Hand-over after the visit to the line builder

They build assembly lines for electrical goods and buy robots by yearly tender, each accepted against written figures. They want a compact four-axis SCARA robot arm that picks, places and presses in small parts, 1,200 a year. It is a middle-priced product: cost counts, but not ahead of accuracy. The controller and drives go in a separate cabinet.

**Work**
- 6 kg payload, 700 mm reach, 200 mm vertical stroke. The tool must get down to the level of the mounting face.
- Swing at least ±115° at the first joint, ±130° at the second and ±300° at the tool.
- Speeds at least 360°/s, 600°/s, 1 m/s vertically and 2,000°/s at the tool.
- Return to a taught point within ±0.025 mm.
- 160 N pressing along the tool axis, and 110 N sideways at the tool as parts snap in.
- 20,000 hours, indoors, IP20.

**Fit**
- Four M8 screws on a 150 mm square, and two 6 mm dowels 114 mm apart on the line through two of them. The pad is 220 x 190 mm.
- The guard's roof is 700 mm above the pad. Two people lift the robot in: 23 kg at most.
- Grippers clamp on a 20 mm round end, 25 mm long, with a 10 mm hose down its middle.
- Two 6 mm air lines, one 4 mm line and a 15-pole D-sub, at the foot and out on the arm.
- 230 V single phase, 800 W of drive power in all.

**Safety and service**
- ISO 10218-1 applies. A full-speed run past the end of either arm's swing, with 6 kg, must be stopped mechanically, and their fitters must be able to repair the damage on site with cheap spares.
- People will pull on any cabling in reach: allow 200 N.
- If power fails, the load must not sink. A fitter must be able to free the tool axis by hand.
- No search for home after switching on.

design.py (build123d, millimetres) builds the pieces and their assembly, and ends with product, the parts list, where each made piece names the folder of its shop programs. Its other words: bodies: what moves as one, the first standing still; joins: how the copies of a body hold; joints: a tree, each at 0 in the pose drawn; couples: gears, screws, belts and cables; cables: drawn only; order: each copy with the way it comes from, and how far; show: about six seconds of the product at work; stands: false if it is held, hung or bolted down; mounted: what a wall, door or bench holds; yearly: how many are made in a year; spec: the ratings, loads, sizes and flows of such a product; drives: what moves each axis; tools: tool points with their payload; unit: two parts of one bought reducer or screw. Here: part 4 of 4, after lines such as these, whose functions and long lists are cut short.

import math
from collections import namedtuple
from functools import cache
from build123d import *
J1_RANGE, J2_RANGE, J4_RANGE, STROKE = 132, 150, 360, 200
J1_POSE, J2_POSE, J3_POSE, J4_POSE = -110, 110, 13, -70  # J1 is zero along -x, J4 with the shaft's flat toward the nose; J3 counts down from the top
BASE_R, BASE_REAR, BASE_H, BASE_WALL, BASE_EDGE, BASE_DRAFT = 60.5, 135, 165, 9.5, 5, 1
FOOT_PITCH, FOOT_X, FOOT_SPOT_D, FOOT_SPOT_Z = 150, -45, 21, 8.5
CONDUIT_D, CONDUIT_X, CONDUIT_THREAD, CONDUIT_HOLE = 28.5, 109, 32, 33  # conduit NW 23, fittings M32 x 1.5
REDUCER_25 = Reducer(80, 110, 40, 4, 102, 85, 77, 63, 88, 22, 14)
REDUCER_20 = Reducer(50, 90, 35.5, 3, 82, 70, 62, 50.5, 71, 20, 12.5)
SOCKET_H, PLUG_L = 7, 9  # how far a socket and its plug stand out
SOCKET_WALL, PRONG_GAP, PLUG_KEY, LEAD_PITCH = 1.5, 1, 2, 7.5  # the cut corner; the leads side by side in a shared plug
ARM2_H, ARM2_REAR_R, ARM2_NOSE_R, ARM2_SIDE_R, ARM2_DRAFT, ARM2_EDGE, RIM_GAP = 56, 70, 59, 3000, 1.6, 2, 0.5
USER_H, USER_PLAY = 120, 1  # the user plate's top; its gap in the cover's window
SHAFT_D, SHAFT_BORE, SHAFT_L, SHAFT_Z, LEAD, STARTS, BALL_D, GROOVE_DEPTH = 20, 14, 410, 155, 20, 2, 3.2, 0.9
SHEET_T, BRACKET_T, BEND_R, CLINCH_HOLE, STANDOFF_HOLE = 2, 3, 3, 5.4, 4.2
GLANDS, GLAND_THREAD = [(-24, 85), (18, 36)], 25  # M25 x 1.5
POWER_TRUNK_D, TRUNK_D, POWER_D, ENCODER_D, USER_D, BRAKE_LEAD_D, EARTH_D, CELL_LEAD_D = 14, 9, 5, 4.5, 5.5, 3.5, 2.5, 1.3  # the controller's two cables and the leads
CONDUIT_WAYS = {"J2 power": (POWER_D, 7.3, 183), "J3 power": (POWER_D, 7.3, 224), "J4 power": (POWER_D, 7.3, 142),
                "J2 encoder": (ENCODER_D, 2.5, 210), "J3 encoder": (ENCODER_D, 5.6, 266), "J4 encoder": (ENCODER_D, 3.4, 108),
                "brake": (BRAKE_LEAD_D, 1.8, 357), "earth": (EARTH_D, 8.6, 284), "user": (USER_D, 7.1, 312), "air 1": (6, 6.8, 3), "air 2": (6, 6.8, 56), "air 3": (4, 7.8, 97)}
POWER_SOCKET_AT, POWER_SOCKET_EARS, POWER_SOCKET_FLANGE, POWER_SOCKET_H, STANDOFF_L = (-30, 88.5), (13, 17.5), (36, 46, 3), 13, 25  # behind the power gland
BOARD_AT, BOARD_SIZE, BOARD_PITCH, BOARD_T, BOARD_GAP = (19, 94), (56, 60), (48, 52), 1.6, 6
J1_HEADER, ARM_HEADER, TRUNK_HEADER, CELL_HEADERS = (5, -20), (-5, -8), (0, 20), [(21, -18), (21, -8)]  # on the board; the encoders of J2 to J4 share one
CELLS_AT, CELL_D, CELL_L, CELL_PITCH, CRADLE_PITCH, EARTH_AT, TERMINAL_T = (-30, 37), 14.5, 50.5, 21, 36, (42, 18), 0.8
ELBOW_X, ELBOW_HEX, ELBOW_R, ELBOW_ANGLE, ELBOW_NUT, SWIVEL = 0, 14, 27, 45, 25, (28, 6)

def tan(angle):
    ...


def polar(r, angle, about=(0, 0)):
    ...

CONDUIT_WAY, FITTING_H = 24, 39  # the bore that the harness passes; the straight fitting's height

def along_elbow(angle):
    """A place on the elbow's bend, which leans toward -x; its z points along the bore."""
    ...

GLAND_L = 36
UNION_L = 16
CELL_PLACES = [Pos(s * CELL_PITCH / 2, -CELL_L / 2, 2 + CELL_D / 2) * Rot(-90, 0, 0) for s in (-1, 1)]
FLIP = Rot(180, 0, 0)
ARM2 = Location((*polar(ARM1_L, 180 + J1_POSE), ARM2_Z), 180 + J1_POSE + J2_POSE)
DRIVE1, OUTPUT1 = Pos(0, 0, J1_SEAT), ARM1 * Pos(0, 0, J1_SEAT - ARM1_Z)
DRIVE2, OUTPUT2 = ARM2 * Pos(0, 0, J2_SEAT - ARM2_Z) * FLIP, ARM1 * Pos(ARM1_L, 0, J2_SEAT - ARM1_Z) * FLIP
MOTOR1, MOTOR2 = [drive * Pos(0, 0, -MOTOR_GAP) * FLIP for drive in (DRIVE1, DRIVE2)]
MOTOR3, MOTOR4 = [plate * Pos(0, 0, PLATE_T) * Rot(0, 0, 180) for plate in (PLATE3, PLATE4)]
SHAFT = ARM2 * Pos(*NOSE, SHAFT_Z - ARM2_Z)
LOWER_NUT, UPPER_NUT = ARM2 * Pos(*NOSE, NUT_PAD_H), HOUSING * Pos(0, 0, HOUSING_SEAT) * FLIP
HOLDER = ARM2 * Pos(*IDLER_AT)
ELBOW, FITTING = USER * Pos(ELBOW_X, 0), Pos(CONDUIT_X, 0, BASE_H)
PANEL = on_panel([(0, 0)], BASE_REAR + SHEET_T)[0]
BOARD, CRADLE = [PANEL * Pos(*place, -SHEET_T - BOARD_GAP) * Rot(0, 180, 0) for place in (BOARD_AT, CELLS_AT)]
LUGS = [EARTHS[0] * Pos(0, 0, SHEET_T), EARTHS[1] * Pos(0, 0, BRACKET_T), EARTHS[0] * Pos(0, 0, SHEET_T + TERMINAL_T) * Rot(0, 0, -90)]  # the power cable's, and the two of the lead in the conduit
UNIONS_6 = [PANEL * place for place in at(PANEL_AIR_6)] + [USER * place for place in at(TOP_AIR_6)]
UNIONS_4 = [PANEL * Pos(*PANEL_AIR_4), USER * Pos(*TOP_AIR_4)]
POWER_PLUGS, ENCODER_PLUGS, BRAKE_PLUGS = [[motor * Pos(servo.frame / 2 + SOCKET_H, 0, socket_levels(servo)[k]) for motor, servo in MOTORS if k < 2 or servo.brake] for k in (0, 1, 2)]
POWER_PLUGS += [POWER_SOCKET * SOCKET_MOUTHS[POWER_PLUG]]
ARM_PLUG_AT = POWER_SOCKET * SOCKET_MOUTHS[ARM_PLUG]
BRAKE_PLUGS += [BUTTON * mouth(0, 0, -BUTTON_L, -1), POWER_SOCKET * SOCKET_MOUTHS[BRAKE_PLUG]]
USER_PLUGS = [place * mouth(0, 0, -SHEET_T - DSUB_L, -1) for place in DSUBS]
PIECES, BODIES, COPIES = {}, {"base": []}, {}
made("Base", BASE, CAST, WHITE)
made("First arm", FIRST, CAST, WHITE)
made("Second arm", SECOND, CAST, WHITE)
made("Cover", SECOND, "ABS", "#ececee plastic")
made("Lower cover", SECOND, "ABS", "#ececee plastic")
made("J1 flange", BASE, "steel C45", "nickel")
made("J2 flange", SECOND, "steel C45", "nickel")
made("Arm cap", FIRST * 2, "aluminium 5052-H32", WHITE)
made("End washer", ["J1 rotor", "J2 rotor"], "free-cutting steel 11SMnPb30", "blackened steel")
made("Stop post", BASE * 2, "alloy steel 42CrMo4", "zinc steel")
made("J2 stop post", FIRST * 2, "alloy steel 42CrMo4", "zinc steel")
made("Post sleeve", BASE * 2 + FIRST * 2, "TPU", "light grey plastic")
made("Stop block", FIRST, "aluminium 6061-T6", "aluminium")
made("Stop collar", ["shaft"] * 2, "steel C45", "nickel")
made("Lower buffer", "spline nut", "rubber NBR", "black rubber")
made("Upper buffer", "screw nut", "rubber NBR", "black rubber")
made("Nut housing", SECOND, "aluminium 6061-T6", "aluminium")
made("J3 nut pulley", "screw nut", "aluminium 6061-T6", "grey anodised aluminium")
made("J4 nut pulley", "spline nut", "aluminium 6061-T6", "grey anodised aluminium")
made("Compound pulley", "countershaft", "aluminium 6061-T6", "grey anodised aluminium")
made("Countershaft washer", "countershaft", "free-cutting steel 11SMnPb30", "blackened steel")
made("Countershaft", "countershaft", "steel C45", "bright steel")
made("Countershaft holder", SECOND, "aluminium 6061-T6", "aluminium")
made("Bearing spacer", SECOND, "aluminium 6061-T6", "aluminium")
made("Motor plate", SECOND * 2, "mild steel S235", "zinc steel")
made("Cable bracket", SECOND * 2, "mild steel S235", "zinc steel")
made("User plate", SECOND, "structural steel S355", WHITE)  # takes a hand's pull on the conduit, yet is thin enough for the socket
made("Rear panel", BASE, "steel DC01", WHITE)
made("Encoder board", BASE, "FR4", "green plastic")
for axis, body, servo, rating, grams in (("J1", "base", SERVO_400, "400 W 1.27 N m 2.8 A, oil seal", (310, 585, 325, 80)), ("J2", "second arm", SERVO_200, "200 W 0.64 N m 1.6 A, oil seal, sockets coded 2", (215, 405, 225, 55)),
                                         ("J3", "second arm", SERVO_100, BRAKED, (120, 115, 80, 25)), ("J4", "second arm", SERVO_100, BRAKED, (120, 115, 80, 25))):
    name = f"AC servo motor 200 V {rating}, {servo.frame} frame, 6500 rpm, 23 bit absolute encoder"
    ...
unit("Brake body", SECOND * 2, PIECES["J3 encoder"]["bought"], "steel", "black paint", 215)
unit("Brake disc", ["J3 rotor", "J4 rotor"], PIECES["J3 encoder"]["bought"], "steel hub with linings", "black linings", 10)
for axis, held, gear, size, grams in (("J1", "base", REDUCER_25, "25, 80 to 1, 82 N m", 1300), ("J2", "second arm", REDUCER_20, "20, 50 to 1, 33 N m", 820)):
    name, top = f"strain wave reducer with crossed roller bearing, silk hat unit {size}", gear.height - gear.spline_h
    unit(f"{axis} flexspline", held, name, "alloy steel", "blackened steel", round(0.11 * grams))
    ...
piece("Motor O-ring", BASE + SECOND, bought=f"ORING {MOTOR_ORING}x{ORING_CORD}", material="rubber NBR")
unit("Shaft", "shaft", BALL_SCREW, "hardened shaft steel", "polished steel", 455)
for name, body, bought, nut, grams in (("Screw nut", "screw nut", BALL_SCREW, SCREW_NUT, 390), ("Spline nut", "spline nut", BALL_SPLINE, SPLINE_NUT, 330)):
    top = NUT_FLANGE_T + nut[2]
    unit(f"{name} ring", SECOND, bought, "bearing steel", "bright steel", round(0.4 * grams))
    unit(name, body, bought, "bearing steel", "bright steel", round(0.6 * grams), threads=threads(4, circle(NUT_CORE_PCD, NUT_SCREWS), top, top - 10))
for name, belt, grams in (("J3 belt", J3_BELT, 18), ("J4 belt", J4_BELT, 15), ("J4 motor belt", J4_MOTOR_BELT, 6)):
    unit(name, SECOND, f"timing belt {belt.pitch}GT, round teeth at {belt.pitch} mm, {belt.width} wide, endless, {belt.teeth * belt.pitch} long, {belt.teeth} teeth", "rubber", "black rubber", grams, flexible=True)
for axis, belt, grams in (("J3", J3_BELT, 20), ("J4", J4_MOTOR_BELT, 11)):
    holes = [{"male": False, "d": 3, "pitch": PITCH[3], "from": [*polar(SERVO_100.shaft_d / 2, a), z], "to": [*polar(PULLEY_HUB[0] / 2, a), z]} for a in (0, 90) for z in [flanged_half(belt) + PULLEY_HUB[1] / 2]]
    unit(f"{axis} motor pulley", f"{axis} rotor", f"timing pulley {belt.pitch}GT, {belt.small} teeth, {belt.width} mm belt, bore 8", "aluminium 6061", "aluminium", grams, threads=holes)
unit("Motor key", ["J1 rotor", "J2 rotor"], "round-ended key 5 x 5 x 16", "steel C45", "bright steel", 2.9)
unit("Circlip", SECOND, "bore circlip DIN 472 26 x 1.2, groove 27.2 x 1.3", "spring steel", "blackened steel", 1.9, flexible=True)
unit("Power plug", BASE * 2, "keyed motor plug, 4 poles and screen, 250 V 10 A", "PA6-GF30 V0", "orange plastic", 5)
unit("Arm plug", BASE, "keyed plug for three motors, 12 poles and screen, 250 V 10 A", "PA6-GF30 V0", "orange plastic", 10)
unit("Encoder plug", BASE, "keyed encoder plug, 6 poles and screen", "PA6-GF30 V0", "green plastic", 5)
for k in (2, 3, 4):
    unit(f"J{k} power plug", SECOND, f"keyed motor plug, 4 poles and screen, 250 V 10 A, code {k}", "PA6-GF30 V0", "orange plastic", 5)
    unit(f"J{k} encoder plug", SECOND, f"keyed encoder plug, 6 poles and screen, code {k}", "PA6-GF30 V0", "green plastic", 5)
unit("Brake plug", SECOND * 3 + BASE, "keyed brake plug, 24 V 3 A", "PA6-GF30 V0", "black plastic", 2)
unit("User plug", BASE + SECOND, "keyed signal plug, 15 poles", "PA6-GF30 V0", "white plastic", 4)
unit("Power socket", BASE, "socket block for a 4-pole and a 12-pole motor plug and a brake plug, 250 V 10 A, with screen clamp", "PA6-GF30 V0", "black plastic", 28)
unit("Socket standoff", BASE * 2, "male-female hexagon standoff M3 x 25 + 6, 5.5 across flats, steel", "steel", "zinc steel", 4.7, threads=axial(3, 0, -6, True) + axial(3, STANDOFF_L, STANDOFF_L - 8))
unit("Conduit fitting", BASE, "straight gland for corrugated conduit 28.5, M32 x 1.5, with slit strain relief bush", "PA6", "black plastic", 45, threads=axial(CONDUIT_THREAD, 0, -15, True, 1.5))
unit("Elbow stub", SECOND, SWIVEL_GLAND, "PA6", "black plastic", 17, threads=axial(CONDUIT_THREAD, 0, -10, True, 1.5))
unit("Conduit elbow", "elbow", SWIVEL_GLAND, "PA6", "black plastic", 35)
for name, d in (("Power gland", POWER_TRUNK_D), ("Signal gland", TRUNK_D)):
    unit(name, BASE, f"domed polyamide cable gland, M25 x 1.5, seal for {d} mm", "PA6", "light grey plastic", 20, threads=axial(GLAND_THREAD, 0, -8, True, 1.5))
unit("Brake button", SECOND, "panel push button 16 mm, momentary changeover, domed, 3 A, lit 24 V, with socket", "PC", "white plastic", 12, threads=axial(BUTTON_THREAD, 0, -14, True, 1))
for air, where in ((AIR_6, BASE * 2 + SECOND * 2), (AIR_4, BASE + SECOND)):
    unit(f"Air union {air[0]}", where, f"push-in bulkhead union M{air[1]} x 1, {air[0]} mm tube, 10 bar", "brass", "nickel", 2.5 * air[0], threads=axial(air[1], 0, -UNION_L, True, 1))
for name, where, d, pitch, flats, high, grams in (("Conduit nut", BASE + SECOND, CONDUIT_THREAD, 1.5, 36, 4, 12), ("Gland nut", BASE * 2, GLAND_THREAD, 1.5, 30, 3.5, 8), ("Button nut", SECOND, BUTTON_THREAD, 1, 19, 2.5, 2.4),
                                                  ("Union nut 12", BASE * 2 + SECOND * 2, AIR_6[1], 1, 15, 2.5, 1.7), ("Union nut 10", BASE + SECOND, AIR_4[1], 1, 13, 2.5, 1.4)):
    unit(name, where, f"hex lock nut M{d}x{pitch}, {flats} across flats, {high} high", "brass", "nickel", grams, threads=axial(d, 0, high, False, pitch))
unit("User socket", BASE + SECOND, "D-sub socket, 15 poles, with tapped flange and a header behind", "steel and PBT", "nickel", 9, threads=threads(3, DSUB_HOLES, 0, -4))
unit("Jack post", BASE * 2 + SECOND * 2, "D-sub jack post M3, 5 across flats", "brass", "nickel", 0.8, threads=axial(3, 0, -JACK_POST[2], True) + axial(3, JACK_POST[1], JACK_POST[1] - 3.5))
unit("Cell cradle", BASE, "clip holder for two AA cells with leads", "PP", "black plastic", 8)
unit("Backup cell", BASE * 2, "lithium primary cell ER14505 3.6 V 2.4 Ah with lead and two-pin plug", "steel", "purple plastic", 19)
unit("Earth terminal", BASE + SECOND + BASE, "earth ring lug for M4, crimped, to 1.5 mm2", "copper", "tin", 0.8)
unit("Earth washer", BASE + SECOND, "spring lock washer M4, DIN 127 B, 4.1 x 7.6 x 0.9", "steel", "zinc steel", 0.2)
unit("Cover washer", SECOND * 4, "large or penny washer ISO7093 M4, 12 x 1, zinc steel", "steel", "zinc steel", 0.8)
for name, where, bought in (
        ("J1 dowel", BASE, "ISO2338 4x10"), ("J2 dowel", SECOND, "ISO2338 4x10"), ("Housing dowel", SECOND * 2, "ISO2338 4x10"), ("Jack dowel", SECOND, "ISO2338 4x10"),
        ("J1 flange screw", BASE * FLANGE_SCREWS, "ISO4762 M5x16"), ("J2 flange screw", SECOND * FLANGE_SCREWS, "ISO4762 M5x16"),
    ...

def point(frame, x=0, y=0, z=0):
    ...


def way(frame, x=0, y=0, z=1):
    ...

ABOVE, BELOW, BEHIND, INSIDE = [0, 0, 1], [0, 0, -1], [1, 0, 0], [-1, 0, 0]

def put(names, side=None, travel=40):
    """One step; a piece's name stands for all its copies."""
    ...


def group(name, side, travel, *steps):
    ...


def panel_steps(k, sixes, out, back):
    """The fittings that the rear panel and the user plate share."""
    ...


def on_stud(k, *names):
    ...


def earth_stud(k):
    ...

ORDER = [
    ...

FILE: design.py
    # Likewise at the base: the free ends have passed the roof's hole and the lock nut before they are joined to the rear panel, which is held just behind its opening.
    *group("wired panel", BEHIND, 65,
           *group("rear panel", BEHIND, 65, put("Rear panel"), put("Panel standoff", BEHIND), earth_stud(1), put(["Power gland", "Signal gland"], BEHIND), put("Gland nut", INSIDE),
                  *panel_steps(1, (1, 2), BEHIND, INSIDE), put("Encoder board", INSIDE), put("Board screw", INSIDE), put("Cell cradle", INSIDE), put("Cradle screw", INSIDE), put("Backup cell", INSIDE),
                  put("Socket standoff", INSIDE), put("Power socket", INSIDE), put("Socket screw", INSIDE)),
           *on_stud(1, "Earth terminal-1", "Earth terminal-3", "Earth washer-1", "Earth nut-1"), put(["Power plug-2", "Arm plug", "Brake plug-4", "User plug-1"], INSIDE)),
    put("Panel screw", BEHIND),
]

POST_COPIES = COPIES["Stop post"] + COPIES["J2 stop post"]
JOINS = [
    ["J1 dowel-1", "Base-1", "press"], ["J2 dowel-1", "J2 flange-1", "press"], *[[pin, "Second arm-1", "press"] for pin in COPIES["Housing dowel"] + COPIES["Jack dowel"]],
    *[[post, casting, "press"] for post, casting in zip(POST_COPIES, ["Base-1"] * 2 + ["First arm-1"] * 2)], *[[sleeve, post, "press"] for sleeve, post in zip(COPIES["Post sleeve"], POST_COPIES)],
    ["Motor key-1", "J1 motor rotor-1", "press"], ["Motor key-2", "J2 motor rotor-1", "press"],
    *[[ring, "Countershaft-1", "press"] for ring in COPIES["Bearing inner ring"]],
    *[[collar, "Shaft-1", "clamp"] for collar in COPIES["Stop collar"]], ["Lower buffer-1", "Spline nut-1", "glue"], ["Upper buffer-1", "Screw nut-1", "glue"],
    ["Power plug-1", "J1 motor case-1", "press"], ["Encoder plug-1", "J1 encoder-1", "press"],
    *[[f"J{k} power plug-1", f"J{k} motor case-1", "press"] for k in (2, 3, 4)], *[[f"J{k} encoder plug-1", f"J{k} encoder-1", "press"] for k in (2, 3, 4)],
    *[[plug, "Power socket-1", "press"] for plug in ("Power plug-2", "Arm plug-1")], *[[f"User plug-{k}", f"User socket-{k}", "press"] for k in (1, 2)],
    *[[plug, socket, "press"] for plug, socket in zip(COPIES["Brake plug"], COPIES["Brake body"] + ["Brake button-1", "Power socket-1"])],
    *[[nut, f"Cable bracket-{k // 2 + 1}", "press"] for k, nut in enumerate(COPIES["Clinch nut"])], *[[standoff, "Rear panel-1", "press"] for standoff in COPIES["Panel standoff"]],
    ["Earth stud-1", "Rear panel-1", "press"], ["Earth stud-2", "Cable bracket-2", "press"], *[[cell, "Cell cradle-1", "snap"] for cell in COPIES["Backup cell"]],
]

# ---- Harness
BEND, EASE = 3.2, 0.5  # a lead's bend radius, and its run into the bend, in diameters
CONDUIT_ARCH = [((168, 10, 430), -20, 58), ((253, 320, 590), 99, -14)]  # on the conduit's middle line: place, bearing and rise
POWER, SIGNAL, BRAKE, AIR, EARTH = "orange rubber", "grey rubber", "black rubber", "blue plastic", "green rubber"


def run(body, frame, d, corners):
    """A lead that runs straight from corner to corner and bends round each."""
    corners = [Vector(corner) for corner in corners]
    ways = [(b - a).normalized() for a, b in zip(corners, corners[1:])]
    marks = [(corners[0], ways[0])]
    for corner, u, v in zip(corners[1:], ways, ways[1:]):
        reach = d * (BEND * tan(u.get_angle(v) / 2) + EASE)
        marks += [(corner - u * reach, u), (corner + v * reach, v)]
    return [[body, point(frame, *p), way(frame, *u)] for p, u in marks + [(corners[-1], ways[-1])]]


def conduit_frames():
    """Sections of the conduit from the elbow's mouth back to the arch; z points on toward the second arm."""
    planes = [Plane(ELBOW * along_elbow(ELBOW_ANGLE) * Pos(0, 0, ELBOW_NUT) * FLIP)]
    for place, bearing, rise in CONDUIT_ARCH[::-1]:
        ahead = Vector(*polar(1, bearing), tan(rise)).normalized()
        planes.append(Plane(place, planes[-1].x_dir - ahead * planes[-1].x_dir.dot(ahead), ahead))
    return [plane.location for plane in planes]


MOUTH, FAR_ARCH, NEAR_ARCH = conduit_frames()
ARCH = [("first arm", NEAR_ARCH), ("first arm", FAR_ARCH), ("elbow", MOUTH)]


def cable(d, finish, through):
    return {"d": d, "finish": finish, "through": through}


def in_base(d, finish, *corners):
    return cable(d, finish, run("base", Pos(), d, corners))


def in_arm(d, finish, *corners):
    return cable(d, finish, run("second arm", ARM2, d, corners))


def in_conduit(name, finish, base, arm):
    """A lead through the conduit. base, arm: the level to which it drops from each fitting, then its corners."""
    d, (x, y) = CONDUIT_WAYS[name][0], polar(*CONDUIT_WAYS[name][1:])
    top, drop = (CONDUIT_X - x, y), (ELBOW_X + x, y)
    rising = run("base", Pos(), d, [*base[:0:-1], (*top, base[0]), (*top, BASE_H + FITTING_H)])
    arch = [[body, point(frame, x, -y), way(frame)] for body, frame in ARCH]
    bend = ELBOW * along_elbow(ELBOW_ANGLE)
    falling = run("second arm", ARM2, d, [(*drop, ARM2_H + USER_H + ELBOW_HEX - 2), (*drop, arm[0]), *arm[1:]])
    return cable(d, finish, rising + arch + [["elbow", point(bend, x, y, 2), way(bend, z=-1)]] + falling)


def into(frame, reach, x=0, y=0, z=0):
    """The last two corners of a lead that comes down a frame's z to end at that place."""
    return point(frame, x, y, z + reach), point(frame, x, y, z)


def into_plug(plug, reach, frame=Pos(), y=0):
    return into(frame.inverse() * plug * Rot(0, 90, 0), reach, 0, y, PLUG_L)


def into_gland(k, reach):
    return into(PANEL * Pos(*GLANDS[k], GLAND_L - 1) * FLIP, GLAND_L - 1 + reach)


def into_header(place, reach, x=0):
    return into(BOARD * Pos(x, 0), reach, *place, BOARD_T)


def into_union(union, reach, frame=Pos()):
    return into(frame.inverse() * union * FLIP, reach, z=UNION_L - 8)


def into_lug(k, reach, frame=Pos()):
    return into(frame.inverse() * LUGS[k] * Pos(16.5, 0, 2.2) * Rot(0, 90, 0), reach)


CABLES = [  # first the conduit, 830 long for ends that stand 600 apart at most: it hangs free, but is drawn smooth and with its arch on the first arm
    cable(CONDUIT_D, "black plastic", [["base", point(FITTING, z=FITTING_H - 2), ABOVE], *[[body, point(frame, z=2 * (frame is MOUTH)), way(frame)] for body, frame in ARCH]]),
    # the loops in the base let the rear panel come out 50 mm, for the cells and the plugs
    in_base(POWER_TRUNK_D, POWER, *into_gland(0, SHEET_T + BOARD_GAP + STANDOFF_L)),
    in_base(POWER_D, POWER, *into_plug(POWER_PLUGS[0], 29)[::-1], (51, -19, 32), *into_plug(POWER_PLUGS[4], 57)),
    in_conduit("J2 power", POWER, [111, (74, 12, 88), *into_plug(ARM_PLUG_AT, 30)], [149, (58, 5, 100), *into_plug(POWER_PLUGS[1], 28, ARM2)]),
    in_conduit("J3 power", POWER, [146, (128, -13, 71), (73, -7, 56), *into_plug(ARM_PLUG_AT, 26, y=LEAD_PITCH)], [155, *into_plug(POWER_PLUGS[2], 12, ARM2)]),
    in_conduit("J4 power", POWER, [130, (76, 5, 112), *into_plug(ARM_PLUG_AT, 27, y=-LEAD_PITCH)], [157, (1, 44, 115), *into_plug(POWER_PLUGS[3], 9, ARM2)]),
    in_base(TRUNK_D, SIGNAL, *into_gland(1, 31)[::-1], *into_header(TRUNK_HEADER, 58)),
    in_base(ENCODER_D, SIGNAL, *into_plug(ENCODER_PLUGS[0], 13)[::-1], (74, 16, 20), (89, 51, 24), *into_header(J1_HEADER, 21)),
    in_conduit("J2 encoder", SIGNAL, [120, (83, -21, 46), (87, 33, 57), *into_header(ARM_HEADER, 25, LEAD_PITCH)], [150, (55, -14, 115), *into_plug(ENCODER_PLUGS[1], 25, ARM2)]),
    in_conduit("J3 encoder", SIGNAL, [121, (75, -18, 64), (86, -2, 32), *into_header(ARM_HEADER, 20)], [152, *into_plug(ENCODER_PLUGS[2], 38, ARM2)]),
    in_conduit("J4 encoder", SIGNAL, [134, (94, 43, 121), *into_header(ARM_HEADER, 48, -LEAD_PITCH)], [150, (41, 13, 127), *into_plug(ENCODER_PLUGS[3], 12, ARM2)]),
    in_conduit("brake", BRAKE, [132, (101, -2, 123), (77, -9, 96), *into_plug(BRAKE_PLUGS[3], 19)], [156, (29, -1, 122), *into_plug(BRAKE_PLUGS[2], 6, ARM2)]),
    in_arm(BRAKE_LEAD_D, BRAKE, *into_plug(BRAKE_PLUGS[2], 10, ARM2, -3.7)[::-1], *into_plug(BRAKE_PLUGS[0], 11, ARM2)),
    in_arm(BRAKE_LEAD_D, BRAKE, *into_plug(BRAKE_PLUGS[2], 4, ARM2, 3.7)[::-1], (37, 17, 129), *into_plug(BRAKE_PLUGS[1], 10, ARM2)),
    in_base(EARTH_D, EARTH, *into(PANEL * Pos(*GLANDS[0]) * FLIP, 22, 6, 6)[::-1], *into_lug(0, 7)),
    in_conduit("earth", EARTH, [132, (74, -2, 44), *into_lug(2, 7)], [161, (-2, -41, 136), *into_lug(1, 4, ARM2)]),
    in_conduit("user", SIGNAL, [127, (68, -15, 103), (59, 1, 161), *into_plug(USER_PLUGS[0], 8)], [151, *into_plug(USER_PLUGS[1], 31, ARM2)]),
    in_conduit("air 1", AIR, [126, (55, -3, 108), (73, -52, 109), *into_union(UNIONS_6[0], 20)], [147, *into_union(UNIONS_6[2], 33, ARM2)]),
    in_conduit("air 2", AIR, [142, (95, 17, 117), (66, -14, 96), *into_union(UNIONS_6[1], 34)], [147, (40, 18, 141), *into_union(UNIONS_6[3], 32, ARM2)]),
    in_conduit("air 3", AIR, [142, (95, 25, 125), (77, -10, 124), *into_union(UNIONS_4[0], 15)], [153, (28, 21, 133), *into_union(UNIONS_4[1], 29, ARM2)]),
    *[in_base(CELL_LEAD_D, finish, *into(CRADLE * cell, rise + side, side, 1.2 - CELL_D / 2, CELL_L)[::-1], *[(x, y - side, z + side) for x, y, z in via], *into_header((header[0] + side, header[1]), reach - side))
      for cell, header, rise, via, reach in zip(CELL_PLACES, CELL_HEADERS, (7, 7), ([], [(112, -25, 71)]), (13, 12)) for side, finish in ((-1.25, "red plastic"), (1.25, "black plastic"))],
]

Z = [0, 0, 1]


def hinge(name, on, moves, frame, **more):
    return {"name": name, "type": "hinge", "on": on, "moves": moves, "at": point(frame), "axis": Z, **more}


def belt_couple(follows, drive, between, belt):
    return {"follows": follows, "drive": drive, "between": [name + "-1" for name in between], "belt": belt + "-1"}


product = {
    "name": "SCARA robot, 700 mm reach, 6 kg",
    "yearly": 1200,
    "pieces": PIECES,
    "bodies": BODIES,
    "joins": JOINS,
    "joints": [
        hinge("J1", "base", "first arm", DRIVE1, range=[-J1_RANGE - J1_POSE, J1_RANGE - J1_POSE]),
        hinge("J2", "first arm", "second arm", DRIVE2, range=[-J2_RANGE - J2_POSE, J2_RANGE - J2_POSE]),
        hinge("J4", "second arm", "spline nut", LOWER_NUT, range=[-J4_RANGE - J4_POSE, J4_RANGE - J4_POSE]),
        {"name": "J3", "type": "slide", "on": "spline nut", "moves": "shaft", "at": point(LOWER_NUT), "axis": Z, "range": [J3_POSE - STROKE, J3_POSE]},
        hinge("J1 rotor", "base", "J1 rotor", MOTOR1),
        hinge("J2 rotor", "second arm", "J2 rotor", MOTOR2),
        hinge("screw nut", "second arm", "screw nut", UPPER_NUT),
        hinge("J3 rotor", "second arm", "J3 rotor", MOTOR3),
        hinge("countershaft", "second arm", "countershaft", HOLDER),
        hinge("J4 rotor", "second arm", "J4 rotor", MOTOR4),
        hinge("elbow", "second arm", "elbow", ELBOW, range=[J2_POSE - J2_RANGE, J2_POSE + J2_RANGE]),
    ],
    "couples": [  # the flexsplines are held, so each wave generator turns once more than the nominal ratio
        {"follows": "J1 rotor", "drive": "J1", "ratio": REDUCER_25.ratio + 1, "between": ["J1 wave generator-1", "J1 circular spline-1"], "unit": True},
        {"follows": "J2 rotor", "drive": "J2", "ratio": -REDUCER_20.ratio - 1, "between": ["J2 wave generator-1", "J2 circular spline-1"], "unit": True},
        # The screw nut also turns with J4, degree for degree, to keep the shaft at its height; the couple gives J3's share alone
        {"follows": "screw nut", "drive": "J3", "ratio": -360 / LEAD, "between": ["Screw nut-1", "Shaft-1"], "unit": True},
        belt_couple("J3 rotor", "screw nut", ("J3 motor pulley", "J3 nut pulley"), "J3 belt"),
        belt_couple("countershaft", "J4", ("Compound pulley", "J4 nut pulley"), "J4 belt"),
        belt_couple("J4 rotor", "countershaft", ("J4 motor pulley", "Compound pulley"), "J4 motor belt"),
        # The conduit holds the swivel's heading while the second arm turns under it. The leads twist over the 900 mm between the two bushes; they are drawn twisting in the swivel
        {"follows": "elbow", "drive": "J2", "ratio": -1, "cable": True},
    ],
    "drives": [  # motor torque x ratio x efficiency; the peaks of J1 and J2 are held to what the reducers bear, and J1's speed to its reducer's 5600 rpm
        {"joint": "J1", "by": ["J1 motor stator-1", "J1 motor rotor-1"], "rated": 70, "peak": 137, "speed": 412, "brake": False},
        {"joint": "J2", "by": ["J2 motor stator-1", "J2 motor rotor-1"], "rated": 23, "peak": 56, "speed": 720, "brake": False},
        {"joint": "J3", "by": ["J3 motor stator-1", "J3 motor rotor-1"], "rated": 160, "peak": 480, "speed": 1120, "brake": True, "with": "J4"},
        # Without power both nuts are held: shaft and payload weigh 65 N, and J3's brake holds 179 N; they twist the spline nut with 0.21 N m, and J4's brake holds 4.3.
        {"joint": "J4", "by": ["J4 motor stator-1", "J4 motor rotor-1"], "rated": 4, "peak": 12, "speed": 2300, "brake": True},
    ],
    "tools": [{"on": "Shaft-1", "at": point(SHAFT), "payload_kg": 6}],
    # The controller stands in a cabinet of its own and is left out. It takes 230 V through a 10 A fuse, and its drivers and outputs reach the robot through the two glands:
    #   motor rail, 200 V three-phase from four drivers: one screened cable of 20 x 0.75 mm2 through the power gland to the socket block, and from it a screened lead of 4 x 0.5 mm2
    #     (U, V, W, earth; 9 A) for each motor, with a 10 A plug at the motor; at the block J1 has a 4-pole plug and J2 to J4 share one of 12 poles, so that none can be crossed;
    #     J1 2.8 A, peak 8.4 A, in the base; J2 1.6 A, peak 4.8 A; J3 and J4 1.1 A, peak 3.3 A, through the conduit
    #   brake rail, 24 V 0.6 A, fused at 1 A, from the controller's brake output, by the same cable and socket block: 3 x 0.34 mm2 (output, 24 V, 0 V) through the conduit to the button,
    #     which changes both brakes over to 24 V while it is pressed, and 2 x 0.34 mm2 on to each brake, whose two contacts are empty in the button's plug, so that a swap leaves the brakes shut;
    #     a 24 V 1.2 Ah battery in the cabinet backs up the button's 24 V core alone, and the button's lamp hangs on the output, so that it doesn't drain the battery
    #   encoder rail, 5 V 0.4 A from the drivers, through the signal gland: 6 pairs and a screen to the encoder board, and from it 3 pairs (5 V, cell, data) and a screen to each encoder,
    #     J1's by a 7-pole plug, those of J2 to J4 by one of 24 poles; the board joins the five screens, and earths them to the panel through its four screws
    #   backup rail, 3.6 V 0.2 mA from two lithium cells, each through 220 ohms and a diode on the encoder board to all four encoders
    #   earth: the power cable's twentieth core to the rear panel's stud, and 1.5 mm2 on through the conduit to the stud on the second arm's bracket;
    #     panel, base, brackets, user plate and second arm are screwed together on bare faces, and each motor has its own core
    #   user lines: 15 x 0.14 mm2 (24 V, 0.5 A each) from socket to socket, and air tubes of 6, 6 and 4 mm from union to union
    # The leads are torsion cable with thin ETFE cores (1.3 mm at 0.5 mm2, 0.85 at 0.14), and fill 52% of the conduit. It unplugs at both ends and is changed as one unit.
    # The stop button and the guard switch are wired to the controller on two channels. The drivers brake all axes at peak torque (J1 in 0.3 s from full speed); then the motor rail is cut
    # and both brakes drop. If the mains fails, normally closed relays short each motor through resistors, which stops the arms. The robot has no fan and no home switch.
    "cables": CABLES,
    "order": ORDER,
    "show": [
        {"move": {"J1": 55, "J2": -45, "J4": 90}, "seconds": 1},
        {"move": {"J3": -130}, "seconds": 0.6},
        {"move": {"J3": 0}, "seconds": 0.6},
        {"move": {"J1": 135, "J2": -20, "J4": -270}, "seconds": 1.4},
        {"move": {"J3": -130}, "seconds": 0.6},
        {"move": {"J3": 0}, "seconds": 0.6},
        {"move": {"J1": 0, "J2": 0, "J4": 0}, "seconds": 1.4},
    ],
    "stands": False,
    "mounted": ["Base-1"],
    "spec": {"grams": 19000, "volts": 230, "watts": 800, "ip": 20, "mates": [["Base-1", f"holes {FOOT_PITCH}"]],
             "loads": [{"on": "Shaft-1", "newtons": 160, "way": Z, "at": point(SHAFT)}, {"on": "Shaft-1", "newtons": 110, "way": [0, 1, 0], "at": point(SHAFT)},
                       {"on": "Conduit elbow-1", "newtons": 200, "way": [0, 1, 0], "at": point(MOUTH)}]},  # pressing, side load at the tool, and a hand on the conduit
}
